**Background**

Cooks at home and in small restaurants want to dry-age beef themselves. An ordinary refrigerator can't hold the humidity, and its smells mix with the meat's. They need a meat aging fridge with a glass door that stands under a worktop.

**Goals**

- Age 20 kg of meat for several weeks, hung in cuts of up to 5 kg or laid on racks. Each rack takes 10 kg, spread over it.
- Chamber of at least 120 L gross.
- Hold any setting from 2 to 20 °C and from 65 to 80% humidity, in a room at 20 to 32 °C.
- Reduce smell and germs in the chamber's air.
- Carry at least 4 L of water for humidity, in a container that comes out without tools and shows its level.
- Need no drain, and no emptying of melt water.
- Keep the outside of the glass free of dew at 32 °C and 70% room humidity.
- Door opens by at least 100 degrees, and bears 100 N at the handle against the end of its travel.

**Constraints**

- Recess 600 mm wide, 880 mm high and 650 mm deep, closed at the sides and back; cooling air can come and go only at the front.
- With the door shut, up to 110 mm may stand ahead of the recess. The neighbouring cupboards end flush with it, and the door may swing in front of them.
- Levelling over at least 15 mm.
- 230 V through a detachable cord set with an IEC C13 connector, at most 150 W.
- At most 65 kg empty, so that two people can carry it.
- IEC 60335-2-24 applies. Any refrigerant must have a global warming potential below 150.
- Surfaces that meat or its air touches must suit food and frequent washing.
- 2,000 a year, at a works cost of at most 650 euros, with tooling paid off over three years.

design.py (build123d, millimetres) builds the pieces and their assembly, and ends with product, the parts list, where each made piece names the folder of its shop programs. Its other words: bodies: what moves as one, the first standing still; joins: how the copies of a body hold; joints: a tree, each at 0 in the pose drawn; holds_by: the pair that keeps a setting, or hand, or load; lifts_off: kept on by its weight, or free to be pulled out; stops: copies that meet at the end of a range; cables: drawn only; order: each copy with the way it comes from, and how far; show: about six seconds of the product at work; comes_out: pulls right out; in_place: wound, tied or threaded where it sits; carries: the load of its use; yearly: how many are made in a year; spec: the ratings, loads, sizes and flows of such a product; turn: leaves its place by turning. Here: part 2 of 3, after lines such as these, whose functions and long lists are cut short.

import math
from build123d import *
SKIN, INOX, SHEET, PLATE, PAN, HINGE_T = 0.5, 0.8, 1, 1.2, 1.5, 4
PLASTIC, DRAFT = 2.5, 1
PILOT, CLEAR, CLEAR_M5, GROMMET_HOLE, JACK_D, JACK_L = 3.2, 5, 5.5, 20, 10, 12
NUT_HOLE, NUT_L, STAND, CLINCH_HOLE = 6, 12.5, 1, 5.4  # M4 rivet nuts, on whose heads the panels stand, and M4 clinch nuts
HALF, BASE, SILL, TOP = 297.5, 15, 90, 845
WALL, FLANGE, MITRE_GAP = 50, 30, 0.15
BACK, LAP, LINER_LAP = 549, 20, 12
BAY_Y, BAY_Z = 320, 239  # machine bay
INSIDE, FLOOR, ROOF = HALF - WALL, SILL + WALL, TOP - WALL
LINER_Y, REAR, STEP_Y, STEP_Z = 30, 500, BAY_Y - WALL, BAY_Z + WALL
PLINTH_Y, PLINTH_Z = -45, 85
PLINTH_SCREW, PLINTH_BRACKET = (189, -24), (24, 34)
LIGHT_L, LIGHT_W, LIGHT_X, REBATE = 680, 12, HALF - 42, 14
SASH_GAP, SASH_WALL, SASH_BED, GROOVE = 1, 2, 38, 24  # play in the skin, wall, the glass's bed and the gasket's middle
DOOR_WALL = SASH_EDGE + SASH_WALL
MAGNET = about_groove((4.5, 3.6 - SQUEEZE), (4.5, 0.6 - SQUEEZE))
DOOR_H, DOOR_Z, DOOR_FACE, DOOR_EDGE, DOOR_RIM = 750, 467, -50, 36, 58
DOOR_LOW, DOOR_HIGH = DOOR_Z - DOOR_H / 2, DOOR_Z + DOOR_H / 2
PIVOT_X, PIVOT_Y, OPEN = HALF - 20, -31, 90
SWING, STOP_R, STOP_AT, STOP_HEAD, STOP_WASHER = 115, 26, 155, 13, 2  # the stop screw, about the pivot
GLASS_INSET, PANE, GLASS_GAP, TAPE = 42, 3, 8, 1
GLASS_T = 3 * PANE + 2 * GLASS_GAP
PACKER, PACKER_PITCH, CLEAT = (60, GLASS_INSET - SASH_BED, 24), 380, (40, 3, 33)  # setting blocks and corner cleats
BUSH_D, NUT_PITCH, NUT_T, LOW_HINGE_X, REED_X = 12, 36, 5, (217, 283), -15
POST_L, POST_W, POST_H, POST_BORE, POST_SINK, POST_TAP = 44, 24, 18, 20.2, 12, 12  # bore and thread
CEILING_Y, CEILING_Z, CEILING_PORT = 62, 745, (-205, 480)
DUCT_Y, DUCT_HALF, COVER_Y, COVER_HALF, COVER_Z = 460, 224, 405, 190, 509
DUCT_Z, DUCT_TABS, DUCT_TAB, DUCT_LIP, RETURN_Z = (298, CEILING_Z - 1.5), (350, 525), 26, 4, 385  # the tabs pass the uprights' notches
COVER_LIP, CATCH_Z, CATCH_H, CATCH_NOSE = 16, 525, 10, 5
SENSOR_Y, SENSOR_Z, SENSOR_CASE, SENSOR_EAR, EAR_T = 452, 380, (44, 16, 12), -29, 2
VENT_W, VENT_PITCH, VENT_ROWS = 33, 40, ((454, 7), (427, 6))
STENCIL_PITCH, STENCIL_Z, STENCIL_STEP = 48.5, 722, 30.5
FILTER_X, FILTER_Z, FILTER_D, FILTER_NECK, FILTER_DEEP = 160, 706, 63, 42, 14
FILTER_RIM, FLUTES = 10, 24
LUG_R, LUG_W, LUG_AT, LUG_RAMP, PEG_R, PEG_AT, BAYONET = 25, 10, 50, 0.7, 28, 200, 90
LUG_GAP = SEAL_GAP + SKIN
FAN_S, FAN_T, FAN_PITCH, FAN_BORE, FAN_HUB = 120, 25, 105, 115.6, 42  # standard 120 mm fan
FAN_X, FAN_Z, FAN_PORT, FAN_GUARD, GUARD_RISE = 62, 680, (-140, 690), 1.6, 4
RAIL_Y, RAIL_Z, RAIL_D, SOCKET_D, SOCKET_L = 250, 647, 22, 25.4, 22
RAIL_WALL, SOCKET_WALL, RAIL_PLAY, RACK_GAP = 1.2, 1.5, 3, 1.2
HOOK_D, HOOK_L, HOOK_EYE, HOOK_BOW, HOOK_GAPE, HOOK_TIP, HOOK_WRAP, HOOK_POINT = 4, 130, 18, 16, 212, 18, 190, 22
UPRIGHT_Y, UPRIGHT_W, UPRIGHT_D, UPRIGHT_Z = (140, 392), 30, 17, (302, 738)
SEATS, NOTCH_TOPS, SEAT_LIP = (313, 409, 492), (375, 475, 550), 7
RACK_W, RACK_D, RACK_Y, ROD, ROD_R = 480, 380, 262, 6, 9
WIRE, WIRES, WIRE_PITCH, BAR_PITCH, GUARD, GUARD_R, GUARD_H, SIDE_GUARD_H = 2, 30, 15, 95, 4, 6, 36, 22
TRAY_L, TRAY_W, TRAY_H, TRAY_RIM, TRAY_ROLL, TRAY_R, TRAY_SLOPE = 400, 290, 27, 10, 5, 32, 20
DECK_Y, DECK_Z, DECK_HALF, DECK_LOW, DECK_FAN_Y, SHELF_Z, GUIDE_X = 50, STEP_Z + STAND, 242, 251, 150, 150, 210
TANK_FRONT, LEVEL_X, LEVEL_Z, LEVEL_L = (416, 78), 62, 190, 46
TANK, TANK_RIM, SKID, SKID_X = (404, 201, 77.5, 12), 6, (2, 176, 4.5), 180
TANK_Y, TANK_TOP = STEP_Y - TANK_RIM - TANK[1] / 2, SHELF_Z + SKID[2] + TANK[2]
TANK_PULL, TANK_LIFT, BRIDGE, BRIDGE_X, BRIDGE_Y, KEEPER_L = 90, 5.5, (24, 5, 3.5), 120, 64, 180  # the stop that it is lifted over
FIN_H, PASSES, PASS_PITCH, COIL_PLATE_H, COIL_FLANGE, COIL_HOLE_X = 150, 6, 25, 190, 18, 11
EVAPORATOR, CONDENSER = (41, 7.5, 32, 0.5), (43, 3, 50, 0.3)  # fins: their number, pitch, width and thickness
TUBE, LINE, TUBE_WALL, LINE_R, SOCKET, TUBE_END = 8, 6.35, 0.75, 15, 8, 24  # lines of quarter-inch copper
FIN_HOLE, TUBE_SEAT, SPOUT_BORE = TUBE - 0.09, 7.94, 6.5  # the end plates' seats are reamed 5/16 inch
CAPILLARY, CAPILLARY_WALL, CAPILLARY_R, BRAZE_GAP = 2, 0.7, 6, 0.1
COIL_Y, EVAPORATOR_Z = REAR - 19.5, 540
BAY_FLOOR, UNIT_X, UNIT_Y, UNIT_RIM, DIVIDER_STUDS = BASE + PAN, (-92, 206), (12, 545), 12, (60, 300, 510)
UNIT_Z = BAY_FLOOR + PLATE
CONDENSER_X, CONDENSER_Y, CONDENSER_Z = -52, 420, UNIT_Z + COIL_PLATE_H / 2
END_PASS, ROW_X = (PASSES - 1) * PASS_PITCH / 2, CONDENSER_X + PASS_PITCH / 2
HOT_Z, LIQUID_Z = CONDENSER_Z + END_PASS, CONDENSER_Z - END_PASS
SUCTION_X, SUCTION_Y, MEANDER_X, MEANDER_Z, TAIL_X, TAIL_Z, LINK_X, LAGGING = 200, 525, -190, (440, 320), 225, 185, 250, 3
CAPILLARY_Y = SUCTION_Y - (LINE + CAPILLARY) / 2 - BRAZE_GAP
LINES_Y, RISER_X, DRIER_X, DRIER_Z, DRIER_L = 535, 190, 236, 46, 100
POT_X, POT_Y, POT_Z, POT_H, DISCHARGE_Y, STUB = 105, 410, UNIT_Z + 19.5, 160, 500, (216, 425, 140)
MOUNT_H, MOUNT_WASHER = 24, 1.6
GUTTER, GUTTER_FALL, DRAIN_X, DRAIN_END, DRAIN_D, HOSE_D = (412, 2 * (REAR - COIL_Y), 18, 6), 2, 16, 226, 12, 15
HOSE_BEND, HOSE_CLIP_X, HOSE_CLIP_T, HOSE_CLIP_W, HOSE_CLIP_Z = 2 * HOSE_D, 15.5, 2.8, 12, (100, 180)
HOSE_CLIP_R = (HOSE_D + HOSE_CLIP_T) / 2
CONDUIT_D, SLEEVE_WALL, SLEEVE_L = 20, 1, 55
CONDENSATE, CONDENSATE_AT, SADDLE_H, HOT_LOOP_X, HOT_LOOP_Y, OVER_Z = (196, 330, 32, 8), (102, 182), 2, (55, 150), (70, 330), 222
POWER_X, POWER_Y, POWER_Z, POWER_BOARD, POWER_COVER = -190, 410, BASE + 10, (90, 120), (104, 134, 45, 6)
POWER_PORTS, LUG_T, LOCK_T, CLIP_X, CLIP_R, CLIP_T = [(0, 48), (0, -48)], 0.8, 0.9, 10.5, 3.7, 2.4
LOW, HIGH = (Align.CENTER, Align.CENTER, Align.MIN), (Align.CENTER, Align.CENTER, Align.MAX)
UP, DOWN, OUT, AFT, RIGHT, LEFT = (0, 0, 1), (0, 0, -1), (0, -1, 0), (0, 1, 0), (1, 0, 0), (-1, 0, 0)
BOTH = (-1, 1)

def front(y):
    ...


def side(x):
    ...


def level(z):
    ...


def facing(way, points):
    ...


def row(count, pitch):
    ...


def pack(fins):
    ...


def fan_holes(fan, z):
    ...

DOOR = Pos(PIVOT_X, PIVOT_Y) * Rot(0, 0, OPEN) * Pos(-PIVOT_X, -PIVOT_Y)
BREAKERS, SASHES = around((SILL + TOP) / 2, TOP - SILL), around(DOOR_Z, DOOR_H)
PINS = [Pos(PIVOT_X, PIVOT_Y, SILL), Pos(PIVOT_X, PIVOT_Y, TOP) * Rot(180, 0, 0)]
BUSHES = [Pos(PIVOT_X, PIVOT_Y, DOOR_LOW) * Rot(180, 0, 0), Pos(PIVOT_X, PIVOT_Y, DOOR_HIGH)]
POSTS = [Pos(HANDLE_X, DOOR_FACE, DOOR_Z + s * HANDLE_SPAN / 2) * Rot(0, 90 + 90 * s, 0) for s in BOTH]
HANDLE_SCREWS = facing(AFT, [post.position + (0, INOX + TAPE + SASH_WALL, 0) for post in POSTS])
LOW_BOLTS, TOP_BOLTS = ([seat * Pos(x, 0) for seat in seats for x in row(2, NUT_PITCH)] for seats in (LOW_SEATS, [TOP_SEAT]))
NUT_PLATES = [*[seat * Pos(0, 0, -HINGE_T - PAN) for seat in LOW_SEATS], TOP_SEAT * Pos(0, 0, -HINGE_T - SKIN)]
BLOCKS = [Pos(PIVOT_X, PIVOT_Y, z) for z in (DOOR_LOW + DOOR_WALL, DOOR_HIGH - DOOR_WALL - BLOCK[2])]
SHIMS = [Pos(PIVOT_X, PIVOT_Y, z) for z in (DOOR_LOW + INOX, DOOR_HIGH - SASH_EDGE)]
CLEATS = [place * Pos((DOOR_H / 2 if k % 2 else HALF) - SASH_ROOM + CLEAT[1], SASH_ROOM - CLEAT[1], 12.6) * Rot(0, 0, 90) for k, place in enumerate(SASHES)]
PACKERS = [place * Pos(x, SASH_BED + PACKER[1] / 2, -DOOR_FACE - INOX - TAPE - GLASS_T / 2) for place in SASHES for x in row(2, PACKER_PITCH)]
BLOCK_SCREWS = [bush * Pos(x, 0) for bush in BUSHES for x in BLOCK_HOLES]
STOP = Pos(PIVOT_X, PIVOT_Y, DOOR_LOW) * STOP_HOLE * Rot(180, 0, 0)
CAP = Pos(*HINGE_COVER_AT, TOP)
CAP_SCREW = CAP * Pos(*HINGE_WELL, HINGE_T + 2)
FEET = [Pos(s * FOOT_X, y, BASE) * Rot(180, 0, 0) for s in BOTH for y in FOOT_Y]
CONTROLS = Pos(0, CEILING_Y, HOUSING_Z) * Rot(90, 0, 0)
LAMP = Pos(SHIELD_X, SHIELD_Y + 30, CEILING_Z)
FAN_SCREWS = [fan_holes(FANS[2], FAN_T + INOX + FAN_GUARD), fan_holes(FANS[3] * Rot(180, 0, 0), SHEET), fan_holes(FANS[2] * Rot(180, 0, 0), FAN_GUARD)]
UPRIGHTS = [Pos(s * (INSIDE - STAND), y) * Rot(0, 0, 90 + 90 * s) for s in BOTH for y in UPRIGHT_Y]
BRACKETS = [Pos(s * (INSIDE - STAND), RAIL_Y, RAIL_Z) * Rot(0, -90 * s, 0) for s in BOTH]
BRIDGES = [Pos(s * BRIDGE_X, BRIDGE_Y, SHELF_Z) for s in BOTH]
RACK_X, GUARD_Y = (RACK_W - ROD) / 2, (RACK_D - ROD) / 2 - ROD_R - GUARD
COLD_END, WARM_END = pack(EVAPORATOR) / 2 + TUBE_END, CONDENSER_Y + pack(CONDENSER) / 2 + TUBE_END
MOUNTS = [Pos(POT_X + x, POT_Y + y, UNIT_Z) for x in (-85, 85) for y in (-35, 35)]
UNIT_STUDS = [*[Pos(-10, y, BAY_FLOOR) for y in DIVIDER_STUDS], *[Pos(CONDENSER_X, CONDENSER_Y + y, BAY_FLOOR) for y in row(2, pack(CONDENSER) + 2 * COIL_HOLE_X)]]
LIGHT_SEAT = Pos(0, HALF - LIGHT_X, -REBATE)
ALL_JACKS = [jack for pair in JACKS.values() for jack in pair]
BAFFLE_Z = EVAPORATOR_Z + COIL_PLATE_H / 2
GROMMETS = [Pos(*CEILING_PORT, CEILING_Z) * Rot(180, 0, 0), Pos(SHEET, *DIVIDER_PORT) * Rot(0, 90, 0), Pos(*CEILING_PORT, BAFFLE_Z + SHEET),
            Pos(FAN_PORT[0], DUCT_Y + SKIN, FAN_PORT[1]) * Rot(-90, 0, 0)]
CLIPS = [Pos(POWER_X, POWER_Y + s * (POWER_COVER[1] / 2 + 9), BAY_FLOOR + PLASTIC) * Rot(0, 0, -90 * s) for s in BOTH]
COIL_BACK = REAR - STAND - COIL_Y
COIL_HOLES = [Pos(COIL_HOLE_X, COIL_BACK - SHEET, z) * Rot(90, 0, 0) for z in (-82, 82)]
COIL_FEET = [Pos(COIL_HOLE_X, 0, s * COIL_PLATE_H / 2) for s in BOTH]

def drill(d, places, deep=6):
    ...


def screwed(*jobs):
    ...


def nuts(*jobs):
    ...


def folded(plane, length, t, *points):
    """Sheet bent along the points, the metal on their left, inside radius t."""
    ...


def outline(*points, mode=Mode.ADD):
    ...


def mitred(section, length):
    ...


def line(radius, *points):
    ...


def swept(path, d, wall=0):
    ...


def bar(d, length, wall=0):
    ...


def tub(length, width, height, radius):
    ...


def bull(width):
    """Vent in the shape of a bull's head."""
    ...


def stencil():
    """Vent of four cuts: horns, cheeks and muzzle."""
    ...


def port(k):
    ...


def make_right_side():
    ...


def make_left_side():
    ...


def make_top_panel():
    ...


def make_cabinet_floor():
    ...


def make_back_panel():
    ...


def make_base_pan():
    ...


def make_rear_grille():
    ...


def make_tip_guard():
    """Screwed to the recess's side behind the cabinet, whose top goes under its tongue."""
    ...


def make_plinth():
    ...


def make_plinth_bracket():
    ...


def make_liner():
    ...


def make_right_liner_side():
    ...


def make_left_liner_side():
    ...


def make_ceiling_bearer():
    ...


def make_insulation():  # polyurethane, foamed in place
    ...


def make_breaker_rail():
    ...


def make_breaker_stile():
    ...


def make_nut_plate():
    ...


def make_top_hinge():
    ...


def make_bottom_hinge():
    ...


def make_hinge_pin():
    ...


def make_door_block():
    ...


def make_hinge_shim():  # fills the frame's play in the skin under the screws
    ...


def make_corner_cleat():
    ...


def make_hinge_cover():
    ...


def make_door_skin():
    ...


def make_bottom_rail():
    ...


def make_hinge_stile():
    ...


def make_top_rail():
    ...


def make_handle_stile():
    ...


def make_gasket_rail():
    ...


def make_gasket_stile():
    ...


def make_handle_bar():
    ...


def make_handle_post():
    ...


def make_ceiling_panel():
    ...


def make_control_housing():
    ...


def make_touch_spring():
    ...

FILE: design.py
def make_power_cover():
    with BuildPart() as cover:
        add(tub(*POWER_COVER))
        with BuildSketch():
            RectangleRounded(20, POWER_COVER[1] + 34, 5)
            Rectangle(30, POWER_COVER[1] - PLASTIC, mode=Mode.SUBTRACT)
        extrude(amount=PLASTIC)
        drill(CLEAR, [Pos(-POWER_X, -POWER_Y, -BAY_FLOOR) * clip for clip in CLIPS], 3)
        with BuildSketch(level(POWER_COVER[2])):  # a plug passes, a finger doesn't
            with Locations(*POWER_PORTS):
                RectangleRounded(20, 11, 2)
        extrude(amount=-PLASTIC, mode=Mode.SUBTRACT)
    return cover.part


# ---- Duct

def make_duct_panel():
    back, (low, high) = REAR - STAND - SKIN, DUCT_Z
    with BuildPart() as duct:
        add(folded(level(low), high - low, SKIN, (-DUCT_HALF - LAP, back), (-DUCT_HALF, back), (-DUCT_HALF, DUCT_Y),
                   (DUCT_HALF, DUCT_Y), (DUCT_HALF, back), (DUCT_HALF + LAP, back)))
        with BuildSketch(front(REAR)):  # the flanges are narrow but for four tabs
            Rectangle(2 * (DUCT_HALF + DUCT_LIP), 2 * TOP)
            with Locations(*[(0, z) for z in DUCT_TABS]):
                RectangleRounded(2 * (DUCT_HALF + LAP), DUCT_TAB, 3)
        extrude(amount=WALL, mode=Mode.INTERSECT)
        with BuildSketch(front(DUCT_Y)):
            with Locations(*[(x, z) for z, count in VENT_ROWS for x in row(count, VENT_PITCH)]):
                add(bull(VENT_W))
            with Locations(*[(s * FAN_X, FAN_Z) for s in BOTH]):
                Circle(FAN_BORE / 2)
            with Locations(*[(s * (COVER_HALF - SKIN / 2), CATCH_Z + (CATCH_H - CATCH_NOSE) / 2) for s in BOTH]):  # for the cover's hooks
                Rectangle(2, CATCH_H + CATCH_NOSE + 3)
            with Locations((CEILING_PORT[0], high)):  # the ceiling's grommet passes
                Rectangle(GROMMET_HOLE + 6, 3)
        extrude(amount=-SKIN, mode=Mode.SUBTRACT)
        with BuildSketch(side(0)):  # more return air comes in at the sides, past the sensor
            with Locations((COIL_Y - 1, RETURN_Z)), GridLocations(0, 9, 1, 14):
                SlotOverall(24, 5)
        extrude(amount=DUCT_HALF, both=True, mode=Mode.SUBTRACT)
        drill(GROMMET_HOLE, [GROMMETS[3]])  # for the fans' leads
        drill(NUT_HOLE, nuts("fan"))
        drill(CLEAR, screwed("duct"))
    return duct.part


def make_fan_cover():
    top, neck = CEILING_Z - STAND - SKIN, CATCH_Z + CATCH_H
    with BuildPart() as cover:
        add(folded(level(COVER_Z + 2 * SKIN), top - COVER_Z - 4 * SKIN, SKIN, (-COVER_HALF, DUCT_Y), (-COVER_HALF, COVER_Y), (COVER_HALF, COVER_Y), (COVER_HALF, DUCT_Y)))
        add(folded(side(2 - COVER_HALF), 2 * COVER_HALF - 4, SKIN, (COVER_Y - COVER_LIP, top), (COVER_Y, top), (COVER_Y, COVER_Z), (DUCT_Y - 1, COVER_Z)))
        with BuildSketch(side(-COVER_HALF), side(COVER_HALF - SKIN)):  # hooks that rise behind the duct panel
            outline(*[(DUCT_Y + y, z) for y, z in ((0, CATCH_Z), (5, CATCH_Z), (5, neck + CATCH_NOSE), (2, neck + CATCH_NOSE), (0.8, neck + 2), (0.8, neck), (0, neck))])
        extrude(amount=SKIN)
        with BuildSketch(front(COVER_Y)):
            with Locations(*[(x, STENCIL_Z - k * STENCIL_STEP) for k in range(5) for x in row(6 - k % 2, STENCIL_PITCH)]):
                add(stencil())
            with Locations((FILTER_X, FILTER_Z)):  # the filter's bayonet
                Circle(FILTER_NECK / 2 + 0.3)
                Rectangle(2 * LUG_R + 1, LUG_W + 1, rotation=LUG_AT + BAYONET)
            SlotArc(Edge.make_circle(PEG_R, Plane((FILTER_X, FILTER_Z, 0)), PEG_AT, PEG_AT + BAYONET), 3.6)
        extrude(amount=-SKIN, mode=Mode.SUBTRACT)
        drill(CLEAR, screwed("cover"), 2)
    return cover.part


def lug_windows():
    """Openings in the filter's face through which the mould forms the lugs."""
    with BuildPart() as windows:
        with BuildSketch(level(PLASTIC)):
            Rectangle(2 * LUG_R + 1, LUG_W + 1, rotation=LUG_AT)
            Circle(FILTER_NECK / 2 - 0.3, mode=Mode.SUBTRACT)
        extrude(amount=-PLASTIC - LUG_GAP - LUG_RAMP, taper=DRAFT)
    return windows.part


def make_filter_cup():
    neck, w, foot = FILTER_NECK / 2, LUG_W / 2, -LUG_GAP - 2
    with BuildPart() as lugs:  # each with a ramp on both sides
        with BuildSketch(Plane.YZ.rotated((0, 0, LUG_AT))):
            outline((-w, foot), (w, foot), (w, -LUG_GAP - LUG_RAMP), (w - 2, -LUG_GAP), (2 - w, -LUG_GAP), (-w, -LUG_GAP - LUG_RAMP))
        extrude(amount=LUG_R, both=True)
        Hole(neck - 1)
    with BuildPart() as cup:
        with BuildSketch(Plane.XZ):
            outline((0, 0), (neck - 2, 0), (neck - 1.8, -FILTER_DEEP), (neck - 0.2, -FILTER_DEEP), (neck, -2.5), (neck, 0), (FILTER_D / 2, 0),
                    (FILTER_D / 2 - 0.2, FILTER_RIM), (FILTER_D / 2 - 2.3, FILTER_RIM), (FILTER_D / 2 - 2.5, PLASTIC + 1), (FILTER_D / 2 - 3.5, PLASTIC), (0, PLASTIC))
        revolve(axis=Axis.Z)
        with Locations((0, 0, PLASTIC)), PolarLocations(FILTER_D / 2 + 1.2, FLUTES):  # finger grip
            Cone(1.6, 2, FILTER_RIM - PLASTIC, align=LOW, mode=Mode.SUBTRACT)
        add(lug_windows(), mode=Mode.SUBTRACT)
        add(lugs.part)
        with PolarLocations(PEG_R, 1, PEG_AT):  # stop peg
            Cylinder(1.5, 3, align=HIGH)
        with BuildSketch():
            with Locations(*[Rot(0, 0, LUG_AT) * Pos(x, y) for x in row(9, 4) for y in row(9, 4) if math.hypot(x, y) < 16.6]):
                Rectangle(2.6, 2.6)
        extrude(amount=PLASTIC, mode=Mode.SUBTRACT)
    return cup.part


# ---- Rail, hooks, racks and tray

def make_rail():
    return bar(RAIL_D, 2 * (INSIDE - STAND - PLATE) - RAIL_PLAY, RAIL_WALL)


def make_rail_socket():
    return bar(SOCKET_D, SOCKET_L, SOCKET_WALL)


def make_rail_bracket():
    with BuildPart() as bracket:
        with BuildSketch():
            SlotOverall(66, 32)
        extrude(amount=PLATE)
        drill(CLEAR, [BRACKETS[0].inverse() * screw for screw in screwed("rail")[:2]])
    return bracket.part


def hook_path():
    """From the point to the tail; the origin is where the eye bears on the rail."""
    eye, bow = (0, HOOK_D / 2 - HOOK_EYE), (0, 3 * HOOK_D / 2 + HOOK_BOW - HOOK_L)
    lean = math.degrees(math.asin((HOOK_EYE + HOOK_BOW) / (eye[1] - bow[1])))
    with BuildLine() as path:
        start = Vector(bow) + Vector(HOOK_BOW, 0).rotate(Axis.Z, HOOK_GAPE)
        tip = Line(start + Vector(0, -HOOK_TIP).rotate(Axis.Z, HOOK_GAPE), start)
        lower = JernArc(tip @ 1, tip % 1, HOOK_BOW, 360 + lean - HOOK_GAPE)
        shank = Line(lower @ 1, lower @ 1 + (lower % 1) * (eye[1] - bow[1]) * math.cos(math.radians(lean)))
        upper = JernArc(shank @ 1, shank % 1, HOOK_EYE, -HOOK_WRAP)
        Line(upper @ 1, upper @ 1 + (upper % 1) * 2 * HOOK_D)
    return Plane.YZ * path.wire()


def make_hook():
    path, r = hook_path(), HOOK_D / 2
    with BuildPart() as hook:
        add(swept(path, HOOK_D))
        with BuildSketch(Plane(path @ 0, x_dir=RIGHT, z_dir=Vector(RIGHT).cross(path % 0))):  # the ground point
            outline((-r, 0), (-r, -1), (2 * r, -1), (2 * r, 3 * r / math.tan(math.radians(HOOK_POINT))))
        extrude(amount=HOOK_D, both=True, mode=Mode.SUBTRACT)
    return hook.part


def notch(seat, top):
    """A round seat for the rack's rod, behind a lip."""
    lip = INSIDE - STAND - RACK_X + ROD / 2 + RACK_GAP
    with BuildSketch() as cut:
        outline((0, seat), (lip, seat), (lip, seat + SEAT_LIP), (UPRIGHT_D, seat + SEAT_LIP), (UPRIGHT_D, top), (0, top))
        fillet(cut.vertices().sort_by_distance((lip, seat))[0], ROD / 2)
    return cut.sketch

def make_upright():
    low, high = UPRIGHT_Z
    w = UPRIGHT_W / 2
    with BuildPart() as upright:
        add(folded(level(low), high - low, PLATE, (UPRIGHT_D, w), (0, w), (0, -w), (UPRIGHT_D, -w)))
        for seat, top in zip(SEATS, NOTCH_TOPS):
            with BuildSketch(*[front(s * w) for s in BOTH]):
                add(notch(seat, top))
            extrude(amount=2 * PLATE, both=True, mode=Mode.SUBTRACT)
        drill(CLEAR, [UPRIGHTS[0].inverse() * screw for screw in screwed("upright")[:2]])
    return upright.part

def rack_frame_path():
    y = (RACK_D - ROD) / 2
    return line(ROD_R, (0.1, y), (RACK_X, y), (RACK_X, -y), (-RACK_X, -y), (-RACK_X, y), (-0.1, y))


def front_guard_path():
    return line(GUARD_R, (-RACK_X, -GUARD_Y, ROD / 2), (-RACK_X, -GUARD_Y, GUARD_H), (RACK_X, -GUARD_Y, GUARD_H), (RACK_X, -GUARD_Y, ROD / 2))


def side_guard_path():
    return line(GUARD_R, (0, GUARD / 2 - GUARD_Y, SIDE_GUARD_H), (0, GUARD_Y, SIDE_GUARD_H), (0, GUARD_Y, ROD / 2))


def make_rack_frame():
    return swept(rack_frame_path(), ROD)


def make_front_guard():
    return swept(front_guard_path(), GUARD)


def make_side_guard():
    return swept(side_guard_path(), GUARD)


def make_rack_bar():
    return bar(ROD, RACK_W - 2 * ROD)


def make_rack_wire():
    return bar(WIRE, RACK_D - 2)


def tray_form(grow):
    """All that lies above the tray's inside (grow = 0) or its underside (grow = SKIN)."""
    rim, skirt, wider = TRAY_H - grow, 1 - grow, grow * math.tan(math.radians(45 - TRAY_SLOPE / 2))
    with BuildPart() as form:
        with BuildSketch(level(rim)):
            RectangleRounded(TRAY_L - 2 * (TRAY_RIM - wider), TRAY_W - 2 * (TRAY_RIM - wider), TRAY_R + wider)
        extrude(amount=SKIN - TRAY_H, taper=TRAY_SLOPE)
        fillet(form.edges().group_by(Axis.Z)[0], 6 + grow)
        with Locations((0, 0, rim)):
            Box(TRAY_L + 80, TRAY_W + 80, 20, align=LOW)
        fillet(form.faces().filter_by(Plane.XY).sort_by(Axis.Z)[1].inner_wires()[0].edges(), 4 - grow)
        with BuildSketch(level(rim)):  # the rim's edge rolls down
            Rectangle(TRAY_L + 80, TRAY_W + 80)
            RectangleRounded(TRAY_L + 2 * skirt, TRAY_W + 2 * skirt, TRAY_R + TRAY_RIM + skirt, mode=Mode.SUBTRACT)
        extrude(amount=-TRAY_ROLL - 1)
        fillet(form.faces().filter_by(Plane.XY).sort_by(Axis.Z)[2].outer_wire().edges(), TRAY_ROLL - grow)
    return form.part


def make_drip_tray():
    with BuildPart() as tray:
        add(tray_form(SKIN))
        add(tray_form(0), mode=Mode.SUBTRACT)
        with BuildSketch():
            RectangleRounded(TRAY_L, TRAY_W, TRAY_R + TRAY_RIM)
        extrude(amount=TRAY_H, mode=Mode.INTERSECT)
    return tray.part


# ---- Humidifier

def make_deck():
    top = DECK_Z + INOX
    with BuildPart() as deck:
        add(folded(side(-DECK_HALF), 2 * DECK_HALF, INOX, (STEP_Y + LAP + 2, top), (DECK_Y, top), (DECK_Y, DECK_LOW)))
        with BuildSketch(front(DECK_Y)):
            with Locations(*[(x, DECK_LOW + 12) for x in row(10, 34.5)]):
                add(bull(26))
        extrude(amount=-INOX, mode=Mode.SUBTRACT)
        drill(FAN_BORE, [(0, DECK_FAN_Y, top)])
        drill(26, [(s * x, 120, top) for s in BOTH for x in (75, 110)])
        drill(CLEAR_M5, FAN_SCREWS[0])
        drill(CLEAR, screwed("deck"))
    return deck.part


def make_tank_guide():
    h, y = (DECK_Z - SHELF_Z) / 2, DECK_Y + 2
    with BuildPart() as guide:
        add(folded(front(STEP_Y - 15), STEP_Y - 17 - y, INOX, (GUIDE_X + 16, h), (GUIDE_X, h), (GUIDE_X, -h), (GUIDE_X + 16, -h)))
        add(folded(level(2 - h), 2 * h - 4, INOX, (GUIDE_X, y + 9), (GUIDE_X, y), (DECK_HALF - 3, y)))
    return guide.part


def make_tank_keeper():  # over the tank's rim, so that it can't tip
    low = TANK_TOP + TANK_LIFT
    return folded(front(KEEPER_L / 2), KEEPER_L, INOX, (GUIDE_X - 14, low), (GUIDE_X, low), (GUIDE_X, low + 14))


def plain_shelf():
    return folded(side(-DECK_HALF), 2 * DECK_HALF, INOX, (STEP_Y - 10, FLOOR), (STEP_Y - 10, SHELF_Z), (DECK_Y, SHELF_Z), (DECK_Y, FLOOR))


def make_tank_shelf():
    length, width, height = BRIDGE
    arch = [(-length / 2, 0), (height - length / 2, height), (length / 2 - height, height), (length / 2, 0)]
    with BuildPart() as shelf:
        add(plain_shelf())
        with Locations(*BRIDGES):  # lanced bridges that stop the tank
            Box(length, width, INOX, align=HIGH, mode=Mode.SUBTRACT)
        with BuildSketch(*[Plane(bridge * Rot(90, 0, 0)) for bridge in BRIDGES]):
            outline(*arch, *[(x, z - INOX) for x, z in arch[::-1]])
        extrude(amount=width / 2, both=True)
    return shelf.part


def make_tank():
    nose, high = TANK_Y - BRIDGE_Y - BRIDGE[1] / 2 - TANK_PULL, SKID[2] - 0.5
    with BuildPart() as lug:  # square to the front, ramped behind
        with BuildSketch(level(TANK[2])):
            with Locations((0, nose)):
                Rectangle(SKID[0], 24, align=(Align.CENTER, Align.MAX))
                Rectangle(BRIDGE[0], SKID[0], align=(Align.CENTER, Align.MAX))
        extrude(amount=high, taper=DRAFT)
        split(bisect_by=Plane((0, nose - 6, TANK[2] + high), z_dir=(0, 1, -5)))
    with BuildPart() as tank:
        add(tub(*TANK))
        with BuildSketch():
            RectangleRounded(TANK[0] + 2 * TANK_RIM, TANK[1] + 2 * TANK_RIM, TANK[3] + TANK_RIM)
            RectangleRounded(TANK[0] - PLASTIC, TANK[1] - PLASTIC, TANK[3] - PLASTIC / 2, mode=Mode.SUBTRACT)
        extrude(amount=PLASTIC)
        with BuildSketch(level(TANK[2])):
            with GridLocations(2 * SKID_X, 0, 2, 1):
                Rectangle(*SKID[:2])
        extrude(amount=SKID[2], taper=DRAFT)
        with GridLocations(2 * BRIDGE_X, 0, 2, 1):
            add(lug.part)
    return tank.part


LEVEL_TICKS = [((LEVEL_X + 5, LEVEL_Z + z), (LEVEL_X + (9 if k % 2 else 12), LEVEL_Z + z)) for k, z in enumerate(row(11, 4))]
TANK_FACE = TANK_Y - TANK[1] / 2 - TANK_RIM - 2 * INOX


def make_tank_front():
    half, top = TANK_FRONT[0] / 2, TANK_TOP + INOX
    low = top - TANK_FRONT[1]
    with BuildPart() as face:
        add(folded(side(2 * INOX - half), 2 * half - 4 * INOX, INOX, (TANK_FACE + 14, top), (TANK_FACE, top), (TANK_FACE, low), (TANK_FACE + 8, low)))
        add(folded(level(low + 2), top - low - 4, INOX, (-half, TANK_FACE + 12), (-half, TANK_FACE), (half, TANK_FACE), (half, TANK_FACE + 12)))
        with BuildSketch(front(TANK_FACE)):
            with Locations((LEVEL_X, LEVEL_Z)):
                SlotOverall(LEVEL_L, 4, rotation=90)
        extrude(amount=-INOX, mode=Mode.SUBTRACT)
        with BuildSketch(front(TANK_FACE)):
            for start, end in LEVEL_TICKS:
                with Locations(start):
                    Rectangle(end[0] - start[0], 0.2, align=(Align.MIN, Align.CENTER))
        extrude(amount=-0.3, mode=Mode.SUBTRACT)
    return face.part


# ---- Refrigeration

def passes(rows):
    return [(x, y) for x in row(PASSES, PASS_PITCH) for y in row(rows, PASS_PITCH)]


def tube_seats(rows):
    return facing(LEFT, [(0, y, z) for z, y in passes(rows)])


def fin_stack(fins, open_width, open_height):
    """Plates stacked along z, flanged on two edges."""
    count, pitch, width, t = fins
    with BuildPart() as stack:
        Box(FIN_H, width, pack(fins), align=LOW)
        with Locations(*[(0, 0, t + k * pitch) for k in range(count - 1)]):
            Box(open_height, open_width, pitch - t, align=LOW, mode=Mode.SUBTRACT)
    return stack.part


def make_evaporator_fins():  # wide apart for the frost, too wide for collars, and so of thicker strip
    with BuildPart() as fins:
        add(fin_stack(EVAPORATOR, EVAPORATOR[2] - 2 * EVAPORATOR[3], FIN_H))
        drill(FIN_HOLE, passes(1), pack(EVAPORATOR))
    return fins.part


def make_condenser_fins():  # drawn collars sheathe the tubes from plate to plate
    with BuildPart() as fins:
        add(fin_stack(CONDENSER, CONDENSER[2], FIN_H - 2 * CONDENSER[3]))
        with Locations(*passes(2)):
            Cylinder(FIN_HOLE / 2 + CONDENSER[3], pack(CONDENSER), align=LOW)
            Hole(FIN_HOLE / 2)
    return fins.part


def make_condenser_plate():
    h, width = COIL_PLATE_H / 2, CONDENSER[2] + 6
    with BuildPart() as plate:
        add(folded(front(width / 2), width, SHEET, (COIL_FLANGE, h), (0, h), (0, -h), (COIL_FLANGE, -h)))
        drill(TUBE_SEAT, tube_seats(2))
        drill(CLEAR, COIL_FEET)
    return plate.part


def make_coil_plate():
    h, back = COIL_PLATE_H / 2, COIL_BACK
    with BuildPart() as plate:
        add(folded(front(back - 3), back - 3 + EVAPORATOR[2] / 2 + 1, SHEET, (COIL_FLANGE, h), (0, h), (0, -h), (COIL_FLANGE, -h)))
        add(folded(level(3 - h), 2 * h - 6, SHEET, (COIL_FLANGE, back), (0, back), (0, 0)))
        drill(TUBE_SEAT, tube_seats(1))
        drill(CLEAR, COIL_HOLES)
        drill(CLINCH_HOLE, COIL_FEET)
    return plate.part


def make_baffle():
    """Closes the duct beside the evaporator, so that the air goes through the fins."""
    with BuildPart() as baffle:
        with BuildSketch(level(BAFFLE_Z)):
            with Locations((0, COIL_Y)):
                Rectangle(2 * DUCT_HALF - 3, 2 * COIL_BACK)
                RectangleRounded(pack(EVAPORATOR), EVAPORATOR[2] - 3, 2, mode=Mode.SUBTRACT)
        extrude(amount=SHEET)
        drill(GROMMET_HOLE, [GROMMETS[2]])
        drill(CLEAR, screwed("baffle"))
    return baffle.part


def u_path(ends, turn):
    r = PASS_PITCH / 2
    with BuildLine(Plane.XZ) as path:
        Line((ends, -r), (turn, -r))
        ThreePointArc((turn, -r), (turn + math.copysign(r, turn - ends), 0), (turn, r))
        Line((turn, r), (ends, r))
    return path.wire()


def hairpin_path(fins):
    return u_path(pack(fins) / 2 + TUBE_END, -pack(fins) / 2 - 8)


def return_bend_path():
    return u_path(-SOCKET, 8)


def meander(y, z):
    """From the evaporator back into the rear wall's foam, and to and fro in it."""
    upper, lower = MEANDER_Z
    return [(SUCTION_X, COIL_Y, z), *[(x, y, at) for x, at in ((SUCTION_X, z), (SUCTION_X, upper), (MEANDER_X, upper), (MEANDER_X, lower), (SUCTION_X, lower))]]


def suction_path():
    z = EVAPORATOR_Z + END_PASS
    return line(LINE_R, (COLD_END - SOCKET, COIL_Y, z), *meander(SUCTION_Y, z), (SUCTION_X, SUCTION_Y, TAIL_Z), (TAIL_X, SUCTION_Y, TAIL_Z))


def capillary_path():
    """Soldered along the suction line, which it warms; then down, and up into the drier's low end."""
    z, y, jog, x, low = EVAPORATOR_Z - END_PASS, CAPILLARY_Y, TAIL_Z - 20, DRIER_X - 14, DRIER_Z - 10
    return line(CAPILLARY_R, (COLD_END - SOCKET - 2, COIL_Y, z), *meander(y, z), (SUCTION_X, y, jog), (x, y, jog), (x, y, low),
                (DRIER_X, LINES_Y, low), (DRIER_X, LINES_Y, DRIER_Z + SOCKET))


def link_path(beyond=SOCKET):
    """From the suction line's tail to the compressor; it springs with the rubber mounts."""
    x, y, z = STUB
    return line(2 * TUBE, (TAIL_X - beyond, SUCTION_Y, TAIL_Z), (LINK_X, SUCTION_Y, TAIL_Z), (LINK_X, y, z), (x - beyond, y, z))


def discharge_path():
    """Over the compressor, through the condensate tray, which it dries, and back to the condenser."""
    low, (left, right), (near, far) = UNIT_Z + PLASTIC + SADDLE_H + LINE / 2, HOT_LOOP_X, HOT_LOOP_Y
    leg = [(LINES_Y, OVER_Z), (far, OVER_Z), (far, low), (near, low)]
    return line(LINE_R, (right, DISCHARGE_Y - SOCKET, HOT_Z), (right, LINES_Y, HOT_Z), *[(right, *p) for p in leg], *[(left, *p) for p in leg[::-1]],
                (ROW_X, LINES_Y, OVER_Z), (ROW_X, LINES_Y, HOT_Z), (ROW_X, WARM_END - SOCKET, HOT_Z))


def liquid_path():
    top = DRIER_Z + DRIER_L
    return line(LINE_R, (ROW_X, WARM_END - SOCKET, LIQUID_Z),
                *[(x, LINES_Y, z) for x, z in ((ROW_X, LIQUID_Z), (RISER_X, LIQUID_Z), (RISER_X, top + 22), (DRIER_X, top + 22), (DRIER_X, top - SOCKET))])


def make_evaporator_hairpin():
    return swept(hairpin_path(EVAPORATOR), TUBE, TUBE_WALL)


def make_condenser_hairpin():
    return swept(hairpin_path(CONDENSER), TUBE, TUBE_WALL)


def make_return_bend():
    return swept(return_bend_path(), LINE, TUBE_WALL)


def make_suction_line():
    return swept(suction_path(), LINE, TUBE_WALL)


def make_suction_link():
    return swept(link_path(), TUBE, TUBE_WALL)


def make_discharge_line():
    return swept(discharge_path(), LINE, TUBE_WALL)


def make_liquid_line():
    return swept(liquid_path(), LINE, TUBE_WALL)


def make_capillary():
    return swept(capillary_path(), CAPILLARY, CAPILLARY_WALL)


REDUCER_D, REDUCER_HEAD, REDUCER_BORE = TUBE - 2 * TUBE_WALL - 0.1, 2, CAPILLARY + 0.1


def make_reducer():
    with BuildPart() as reducer:
        Cylinder(REDUCER_D / 2, SOCKET, align=HIGH)
        Cylinder(TUBE / 2, REDUCER_HEAD, align=LOW)
        chamfer(reducer.edges().group_by(Axis.Z)[0], 0.4)
        Hole(REDUCER_BORE / 2)
    return reducer.part


def make_unit_pan():
    """Carries compressor, condenser, divider and tray, and slides in on the base."""
    (left, right), (near, far), rim = UNIT_X, UNIT_Y, BAY_FLOOR + UNIT_RIM
    with BuildPart() as pan:
        add(folded(front(far - 4), far - near - 8, PLATE, (left, rim), (left, BAY_FLOOR), (right, BAY_FLOOR), (right, rim)))
        add(folded(side(left + 2 * PLATE), right - left - 4 * PLATE, PLATE, (near, rim), (near, BAY_FLOOR), (far, BAY_FLOOR), (far, rim)))
        with BuildSketch(level(BAY_FLOOR)):  # windows save weight
            for x, width in ((CONDENSATE_AT[0], CONDENSATE[0] - 40), (CONDENSER_X, CONDENSER[2])):
                with Locations((x, CONDENSATE_AT[1])):
                    RectangleRounded(width, CONDENSATE[1] - 50, 12)
        extrude(amount=PLATE, mode=Mode.SUBTRACT)
        drill(6, MOUNTS)
        drill(4, UNIT_STUDS)
        drill(CLEAR, screwed("unit"))
    return pan.part


def make_divider():
    low, hop, end = UNIT_Z + 2 * SHEET, BAY_FLOOR + UNIT_RIM + 1, UNIT_Y[1] - 3
    with BuildPart() as divider:
        with BuildSketch(side(0)):
            outline((PLINTH_Y + 4, hop), (PLINTH_Y + 4, 76), (LAP + 2, 76), (LAP + 2, SILL - 1), (BAY_Y + 1, SILL - 1), (BAY_Y + 1, BAY_Z - 1),
                    (LINES_Y - 7, BAY_Z - 1), (LINES_Y - 7, OVER_Z - 7), (BACK - 2, OVER_Z - 7), (BACK - 2, hop), (end, hop), (end, low), (LAP, low), (LAP, hop))
            with Locations((BACK, LIQUID_Z)):  # notch for the liquid line
                SlotOverall(2 * (BACK - LINES_Y) + 12, 12, mode=Mode.SUBTRACT)
            with Locations((CONDENSER_Y, CONDENSER_Z)):
                Circle(FAN_BORE / 2, mode=Mode.SUBTRACT)
        extrude(amount=SHEET)
        add(folded(front(LINES_Y - 12), LINES_Y - 12 - 2 * LAP, SHEET, (-19, UNIT_Z), (SHEET, UNIT_Z), (SHEET, UNIT_Z + 9)))
        drill(GROMMET_HOLE, [GROMMETS[1]])
        drill(CLEAR_M5, FAN_SCREWS[1])
        drill(CLEAR, UNIT_STUDS[:3])
    return divider.part


def spout(d, sunk):
    with BuildPart() as cone:
        with Locations((0, 0, GUTTER[2] - sunk)):
            Cone(d / 2, d / 2 - 0.25, 11 + sunk, align=LOW)
    return cone.part


def trough(wall=0):
    """The gutter's outside or inside; its floor falls to the spout."""
    length, width, height, radius = GUTTER
    with BuildPart() as solid:
        with BuildSketch():
            RectangleRounded(length - 2 * wall, width - 2 * wall, radius - wall)
        extrude(amount=height, taper=DRAFT)
        for s in BOTH:
            split(bisect_by=Plane((0, 0, height - wall), z_dir=Vector(DOWN).rotate(Axis.Y, s * GUTTER_FALL)))
        floor = solid.faces().filter_by(lambda f: f.normal_at().Z > 0.9)
        fillet(floor.edges().filter_by(lambda e: abs(e.center().X) > 1), radius - 2 - wall)
    return solid.part


def make_gutter():
    with BuildPart() as gutter:
        add([trough(), spout(9.9, 1)])
        add([trough(PLASTIC), spout(SPOUT_BORE, 4)], mode=Mode.SUBTRACT)
    return gutter.part


def make_drain_tube():
    return bar(DRAIN_D, STEP_Z - DRAIN_END, SLEEVE_WALL)


def make_conduit():
    return bar(CONDUIT_D, SLEEVE_L, SLEEVE_WALL)


def make_condensate_tray():
    with BuildPart() as tray:
        add(tub(*CONDENSATE))
        with Locations((0, 0, CONDENSATE[2] - PLASTIC)), GridLocations(0, 140, 1, 2):  # saddles keep the hot loop off the floor
            Box(130, 1.5, SADDLE_H, align=HIGH)
    return tray.part


# ---- Bought parts

def make_compressor():
    with BuildPart() as compressor:
        with BuildSketch(Plane((POT_X, POT_Y, POT_Z))):
            Ellipse(78, 63)
        extrude(amount=POT_H)
        fillet(compressor.edges().filter_by(Plane.XY), 28)
        with BuildSketch(Plane((POT_X, POT_Y, POT_Z + 65))):  # the shells' seam
            Ellipse(80, 65)
        extrude(amount=5)
        with Locations((POT_X, POT_Y, POT_Z - 1)):  # foot plate
            Box(194, 94, 3)
        drill(14, MOUNTS, 25)
        with Locations((POT_X + 15, POT_Y + 72, 135)):  # starter and protector
            Box(56, 44, 48)
        with Locations(*facing(OUT, [(HOT_LOOP_X[1], DISCHARGE_Y, HOT_Z)])):  # discharge stub
            add(bar(TUBE, 70, TUBE_WALL))
        with Locations(*facing(LEFT, [STUB])):  # suction stub
            add(bar(TUBE + BRAZE_GAP + 2 * TUBE_WALL, 45, TUBE_WALL))
        with Locations(*facing(OUT, [(POT_X - 45, DISCHARGE_Y, 155)])):  # charging tube, pinched shut
            add(bar(LINE, 55))
    return compressor.part


def make_compressor_mount():
    seat = POT_Z - 2.5 - UNIT_Z
    with BuildPart() as mount:
        with BuildSketch(Plane.XZ):
            outline((3.2, 0), (11, 0), (11, seat), (7, seat), (7, seat + 3), (9, seat + 3), (8, MOUNT_H), (3.2, MOUNT_H))
        revolve(axis=Axis.Z)
    return mount.part


def make_drier():
    with BuildPart() as drier:
        with BuildSketch(Plane.XZ):
            outline((3.25, 0), (4, 0), (4, 10), (8, 20), (8, DRIER_L - 22), (2, DRIER_L - 10), (2, DRIER_L), (1.05, DRIER_L), (1.05, DRIER_L - 11),
                    (7.3, DRIER_L - 23), (7.3, 21), (3.25, 11))
        revolve(axis=Axis.Z)
    return drier.part


def make_putty(k):
    with BuildPart() as putty:
        add(port(k))
        add([swept(suction_path(), LINE), swept(capillary_path(), CAPILLARY)], mode=Mode.SUBTRACT)
    return putty.part

def make_drain_hose():  # its corrugations are not drawn
    """Its dip holds water, as a trap; one clip keeps the crest up, the other its end over the tray."""
    leg = BAY_Y + STAND + HOSE_CLIP_R
    points = ((COIL_Y, DRAIN_END + 10), (COIL_Y, DRAIN_END - 46), (leg, DRAIN_END + 6), (leg, UNIT_Z + CONDENSATE[2] + 6))
    return swept(line(HOSE_BEND, *[(DRAIN_X, y, z) for y, z in points]), HOSE_D, (HOSE_D - DRAIN_D) / 2)


def make_fan_frame():
    with BuildPart() as frame:
        with BuildSketch(level(0), level(FAN_T - 4)):
            RectangleRounded(FAN_S, FAN_S, 6)
        extrude(amount=4)
        Cylinder(FAN_S / 2 - 0.2, FAN_T, align=LOW)
        Hole(FAN_BORE / 2)
        Cylinder(FAN_HUB / 2, 3.4, align=LOW)
        Box(FAN_BORE + 1, 4.4, 3.4, align=LOW)
        Box(4.4, FAN_BORE + 1, 3.4, align=LOW)
        with Locations(*fan_holes(Pos(), 0)):  # ribs take the bolts' squeeze
            Cylinder(4, FAN_T, align=LOW)
            Hole(2.15)
    return frame.part

def make_fan_rotor():
    with BuildPart() as rotor:
        with Locations((0, 0, 14)):
            with PolarLocations(FAN_BORE / 4 + 8, 7):
                Box(FAN_BORE / 2 - 16, 28, 1.4, rotation=(38, 0, 0))
            Cylinder(FAN_BORE / 2 - 1.5, 20.5, mode=Mode.INTERSECT)
            Cylinder(FAN_HUB / 2, 20.5)
    return rotor.part


def make_fan_guard():
    knee = FAN_PITCH / math.sqrt(2) - 7
    with BuildPart() as guard:
        with BuildSketch(level(GUARD_RISE)):
            for r in range(64, 5, -7):
                Circle(r + 0.8)
                Circle(r - 0.8, mode=Mode.SUBTRACT)
            for turn in (45, -45):
                Rectangle(2 * knee, 3.2, rotation=turn)
        extrude(amount=FAN_GUARD)
        with PolarLocations(knee, 4, 45):
            Box(FAN_GUARD, 3.2, GUARD_RISE + FAN_GUARD, align=LOW)
            Box(4, 3.2, FAN_GUARD, align=(Align.MIN, Align.CENTER, Align.MIN))
        with GridLocations(FAN_PITCH, FAN_PITCH, 2, 2):
            Cylinder(5, FAN_GUARD, align=LOW)
            Hole(CLEAR_M5 / 2)
    return guard.part


def make_glazing():
    width, height = 2 * (HALF - GLASS_INSET), DOOR_H - 2 * GLASS_INSET
    with BuildPart() as glass:
        Box(width, GLASS_T, height)
        with Locations(*[(0, y, 0) for y in row(2, PANE + GLASS_GAP)]):
            Box(width - 24, GLASS_GAP, height - 24, mode=Mode.SUBTRACT)
    return glass.part


def tape_frame(inset, y):
    with BuildPart() as tape:
        with Locations((0, y + TAPE / 2, DOOR_Z)):
            Box(2 * (HALF - inset), TAPE, DOOR_H - 2 * inset)
            Box(2 * (HALF - DOOR_RIM + 1), TAPE, DOOR_H - 2 * DOOR_RIM + 2, mode=Mode.SUBTRACT)
        drill(11, HANDLE_SCREWS)  # round the spacing washers
    return tape.part


def case(length, width, height):
    """The outside of a lamp or sensor."""
    with BuildPart() as unit:
        Box(length, width, height, align=LOW)
        fillet(unit.edges().filter_by(Axis.X).group_by(Axis.Z)[-1], min(width, height) / 4)
    return unit.part


def make_uv_lamp():
    with BuildPart() as lamp:
        add(case(140, 20, 14))
        drill(PILOT, [LAMP.inverse() * screw * Pos(0, 0, -SKIN) for screw in screwed("lamp")], 11)
    return lamp.part


def make_air_sensor():
    with BuildPart() as sensor:
        add(case(*SENSOR_CASE))
        with Locations((SENSOR_EAR, 0)):
            Box(15, 12, EAR_T, align=LOW)
            Hole(2.25)
    return sensor.part


def make_inlet():
    pins = [(-7, 3), (7, 3), (0, 7)]
    with BuildPart() as inlet:
        Box(31, 36, 3, align=LOW)
        with BuildSketch():
            RectangleRounded(27.1, 31.6, 2.3)
        extrude(amount=-24)
        with BuildSketch(level(3)):
            outline((-12.3, -3.3), (12.3, -3.3), (12.3, 8.3), (7.3, 13.3), (-7.3, 13.3), (-12.3, 8.3))
        extrude(amount=-16.5, mode=Mode.SUBTRACT)
        with BuildSketch(level(3)):  # the fuse's drawer
            with Locations((0, -10.2)):
                Rectangle(24, 8)
                Rectangle(23, 7, mode=Mode.SUBTRACT)
        extrude(amount=-1.5, mode=Mode.SUBTRACT)
        with Locations(*[(x, y, -14) for x, y in pins]):
            Box(2, 4, 15.5, align=LOW)
            Box(0.8, 6.3, 18, align=HIGH)
        with BuildSketch(Plane.XZ):  # snaps
            for s in BOTH:
                outline((s * 13.2, -SHEET - 0.1), (s * 14.5, -SHEET - 0.1), (s * 13.2, -8))
        extrude(amount=4, both=True)
    return inlet.part


def make_ring_terminal():
    with BuildPart() as terminal:
        with BuildSketch():
            Circle(4)
            Rectangle(12, 4, align=(Align.MIN, Align.CENTER))
            Circle(2.15, mode=Mode.SUBTRACT)
        extrude(amount=LUG_T)
        with Locations((12, 0, 2.2)):
            Cylinder(2.2, 10, rotation=(0, 90, 0))
    return terminal.part


def p_clip(reach, radius, legs, width):
    with BuildPart() as clip:
        with BuildSketch(Plane.XZ):
            with Locations((-reach, 0)):
                Rectangle(reach + width / 2, legs, align=Align.MIN)
            with Locations((-reach, radius)):
                Circle(radius)
                Circle(radius - legs / 2, mode=Mode.SUBTRACT)
        extrude(amount=width / 2, both=True)
        Hole(2.2)
    return clip.part


def make_cable_clip():
    return p_clip(CLIP_X, CLIP_R, CLIP_T, 10)


def make_hose_clip():
    return p_clip(HOSE_CLIP_X, HOSE_CLIP_R, HOSE_CLIP_T, HOSE_CLIP_W)


def turned(*profile):
    with BuildPart() as solid:
        with BuildSketch(Plane.XZ):
            outline(*profile)
        revolve(axis=Axis.Z)
    return solid.part


def make_grommet():
    r = GROMMET_HOLE / 2
    with BuildPart() as bushing:
        add(turned(*[(r + dr, z) for dr, z in ((-1.2, -7), (-0.4, -7), (0.6, -1), (0, -1), (0, 0), (1.5, 0), (1.5, 1.5), (-1.2, 1.5))]))
        with PolarLocations(r, 4):
            Box(5, 2, 7, align=HIGH, mode=Mode.SUBTRACT)
    return bushing.part


def pan_screw(d, length, head, high):
    with BuildPart() as screw:
        add(turned((0, -length), (0.4 * d, -length), (d / 2, 0.6 - length), (d / 2, 0), (head / 2, 0), (head / 2, high / 2), (0.3 * head, high), (0, high)))
        with Locations((0, 0, high)):
            Box(head / 2, head / 8, high, mode=Mode.SUBTRACT)
            Box(head / 8, head / 2, high, mode=Mode.SUBTRACT)
    return screw.part


def tapping_screw(d, length):
    with BuildPart() as screw:
        add(pan_screw(d, length, 1.9 * d, 0.83 * d))
        add(turned((0.1 * d, -length), (d, -length), (d, 0.8 * d - length), (d / 2, 0.8 * d - length)), mode=Mode.SUBTRACT)
    return screw.part


def hexagon(across, height, bore=0):
    with BuildPart() as nut:
        with BuildSketch():
            RegularPolygon(across / 2, 6, major_radius=False)
        extrude(amount=height)
        if bore:
            Hole(bore / 2)
    return nut.part


def lock_nut(d, across, body, height):
    with BuildPart() as nut:
        add(hexagon(across, body))
        Cylinder(across / 2 - 0.3, height, align=LOW)
        Hole(d / 2)
    return nut.part


def make_stop_screw():
    with BuildPart() as screw:
        Cylinder(STOP_HEAD / 2, 8, align=LOW)
        Cylinder(4, 10, align=HIGH)
        with Locations((0, 0, 4)):
            add(hexagon(6, 4), mode=Mode.SUBTRACT)
    return screw.part


def make_foot():
    with BuildPart() as foot:
        add(turned((0, 0), (12, 0), (12.5, 0.6), (12.5, 8), (4, 8), (4, 52), (0, 52)))
        with Locations((0, 0, 8)):
            add(hexagon(14, 4))
    return foot.part


def hanging(x, swivel):
    return Pos(x, RAIL_Y, RAIL_Z + RAIL_D / 2) * Rot(0, 0, swivel)


if __name__ == "__main__":
    breaker_rail, breaker_stile, gasket_rail, gasket_stile = make_breaker_rail(), make_breaker_stile(), make_gasket_rail(), make_gasket_stile()
    plinth_bracket, bearer, nut_plate, pin, post = make_plinth_bracket(), make_ceiling_bearer(), make_nut_plate(), make_hinge_pin(), make_handle_post()
    spring, upright, socket, bracket, hook, guide = make_touch_spring(), make_upright(), make_rail_socket(), make_rail_bracket(), make_hook(), make_tank_guide()
    frame, front_guard, side_guard, rack_bar, wire = make_rack_frame(), make_front_guard(), make_side_guard(), make_rack_bar(), make_rack_wire()
    coil_plate, cold_pin, warm_pin, return_bend = make_coil_plate(), make_evaporator_hairpin(), make_condenser_hairpin(), make_return_bend()
    warm_plate, mount, fan, rotor, foot, terminal = make_condenser_plate(), make_compressor_mount(), make_fan_frame(), make_fan_rotor(), make_foot(), make_ring_terminal()
    tapping, fan_screw, board_screw = tapping_screw(4.2, 9.5), tapping_screw(5, 10), tapping_screw(2.9, 9.5)
    m5, m4, short_m4, m3 = pan_screw(5, 12, 9.5, 3.7), pan_screw(4, 10, 8, 3.1), pan_screw(4, 6, 8, 3.1), pan_screw(3, 6, 5.6, 2.4)
    bush = turned((5, -9), (5.5, -9), (6, -8.2), (6, 0), (9, 0), (9, 1), (5, 1))
    rivet_nut = turned((4, -16.5), (5.45, -16.5), (5.45, 0), (8, 0), (8, 1.5), (4.5, 1.5), (4.5, -8.5), (4, -8.5))
    panel_nut = turned((0, -NUT_L), (2.95, -NUT_L), (2.95, 0), (4.5, 0), (4.5, STAND), (2.35, STAND), (2.35, -2.5), (2, -2.5), (2, 1 - NUT_L), (0, 1 - NUT_L))
    clinch_nut = turned((2, -0.9), (CLINCH_HOLE / 2, -0.9), (CLINCH_HOLE / 2, 0), (3.95, 0), (3.95, 2), (2, 2))
    guard, grommet, clip, light, door_block = make_fan_guard(), make_grommet(), make_cable_clip(), case(LIGHT_L, LIGHT_W, LIGHT_W), make_door_block()
    short_magnet, long_magnet = mitred([MAGNET], 2 * HALF), mitred([MAGNET], DOOR_H)
    standoff, stud, nut, fan_bolt = bar(4.2, POWER_Z - BASE, 0.6), bar(4, 10), hexagon(7, 3.2, bore=4), pan_screw(4, 35, 8, 3.1)
    washer, lock_washer, unit_nut = bar(10, TAPE, 2.35), bar(7.6, LOCK_T, 1.75), lock_nut(4, 7, 3.2, 5)
    mount_stud, mount_washer, mount_nut = bar(6, 35), bar(18, MOUNT_WASHER, 5.8), lock_nut(6, 10, 5.2, 7)
    shim, cleat, packer, keeper, hose_clip = make_hinge_shim(), make_corner_cleat(), Box(*PACKER), make_tank_keeper(), make_hose_clip()
    jack = turned((3.5, 0), (JACK_D / 2, 0), (JACK_D / 2, JACK_L), (0, JACK_L), (0, 6), (3.5, 6))
    glass_y = DOOR_FACE + INOX + TAPE + GLASS_T / 2
    flip = Rot(180, 0, 0)
    assembly = Compound(children=[
        make_base_pan(),  # Base pan-1
        make_left_side(),  # Left side-1
        make_right_side(),  # Right side-1
        make_top_panel(),  # Top panel-1
        make_cabinet_floor(),  # Cabinet floor-1
        make_back_panel(),  # Back panel-1
        make_rear_grille(),  # Rear grille-1
        make_tip_guard(),  # Tip guard-1
        make_plinth(),  # Plinth-1
        *[Pos(s * PLINTH_SCREW[0], 0) * plinth_bracket for s in BOTH],  # Plinth bracket
        make_liner(),  # Liner-1
        make_left_liner_side(),  # Left liner side-1
        make_right_liner_side(),  # Right liner side-1
        *[place * jack for place in ALL_JACKS],  # Lead socket
        *[Pos(0, y, 0) * Rot(0, 0, turn) * bearer for y, turn in ((530, 180), (0, 0))],  # Ceiling bearer
        make_insulation(),  # Insulation-1
        *[place * breaker_rail for place in BREAKERS[::2]],  # Breaker rail
        *[place * breaker_stile for place in BREAKERS[1::2]],  # Breaker stile
        *[place * LIGHT_SEAT * light for place in BREAKERS[1::2]],  # LED bar
        *[place * rivet_nut for place in FEET],  # Rivet nut
        *[Pos(place.position.X, place.position.Y) * foot for place in FEET],  # Foot
        make_bottom_hinge(),  # Bottom hinge-1
        make_top_hinge(),  # Top hinge-1
        *[place * pin for place in PINS],  # Hinge pin
        *[place * nut_plate for place in NUT_PLATES],  # Nut plate
        *[place * m5 for place in LOW_BOLTS + TOP_BOLTS],  # Hinge screw, nylon patch
        CAP * make_hinge_cover(),  # Hinge cover-1
        CAP_SCREW * short_m4,  # Cover screw-1
        DOOR * make_door_skin(),  # Door skin-1
        DOOR * SASHES[0] * make_bottom_rail(),  # Bottom rail-1
        DOOR * SASHES[1] * make_hinge_stile(),  # Hinge stile-1
        DOOR * SASHES[2] * make_top_rail(),  # Top rail-1
        DOOR * SASHES[3] * make_handle_stile(),  # Handle stile-1
        *[DOOR * place * cleat for place in CLEATS],  # Corner cleat
        *[DOOR * place * packer for place in PACKERS],  # Setting block
        DOOR * Pos(0, glass_y, DOOR_Z) * make_glazing(),  # Glazing-1
        DOOR * tape_frame(GLASS_INSET, glass_y + GLASS_T / 2),  # Glazing tape-1
        DOOR * tape_frame(7, DOOR_FACE + INOX),  # Skin tape-1
        *[DOOR * place * gasket_rail for place in SASHES[::2]],  # Gasket rail
        *[DOOR * place * gasket_stile for place in SASHES[1::2]],  # Gasket stile
        *[DOOR * place * short_magnet for place in SASHES[::2]],  # Short magnet strip
        *[DOOR * place * long_magnet for place in SASHES[1::2]],  # Long magnet strip
        *[DOOR * place * bush for place in BUSHES],  # Hinge bush
        *[DOOR * place * door_block for place in BLOCKS],  # Door block
        *[DOOR * place * m5 for place in BLOCK_SCREWS],  # Block screw, nylon patch
        *[DOOR * place * shim for place in SHIMS],  # Hinge shim
        DOOR * STOP * Pos(0, 0, -DOOR_WALL) * bar(12.7, STOP_WASHER, 2.3),  # Stop washer-1
        DOOR * STOP * Pos(0, 0, STOP_WASHER - DOOR_WALL) * make_stop_screw(),  # Stop screw, nylon patch-1
        DOOR * Pos(REED_X, PIVOT_Y, DOOR_LOW + DOOR_WALL) * bar(10, 3),  # Door magnet-1
        *[DOOR * place * post for place in POSTS],  # Handle post
        DOOR * POSTS[0] * Pos(0, POST_W / 2 - POST_L, POST_H / 2 - POST_SINK) * make_handle_bar(),  # Handle bar-1
        *[DOOR * place * m5 for place in HANDLE_SCREWS],  # Handle screw, nylon patch
        *[DOOR * place * Pos(0, 0, -SASH_WALL - TAPE) * washer for place in HANDLE_SCREWS],  # Spacing washer
        make_ceiling_panel(),  # Ceiling panel-1
        *[place * grommet for place in GROMMETS],  # Grommet
        CONTROLS * make_control_housing(),  # Control housing-1
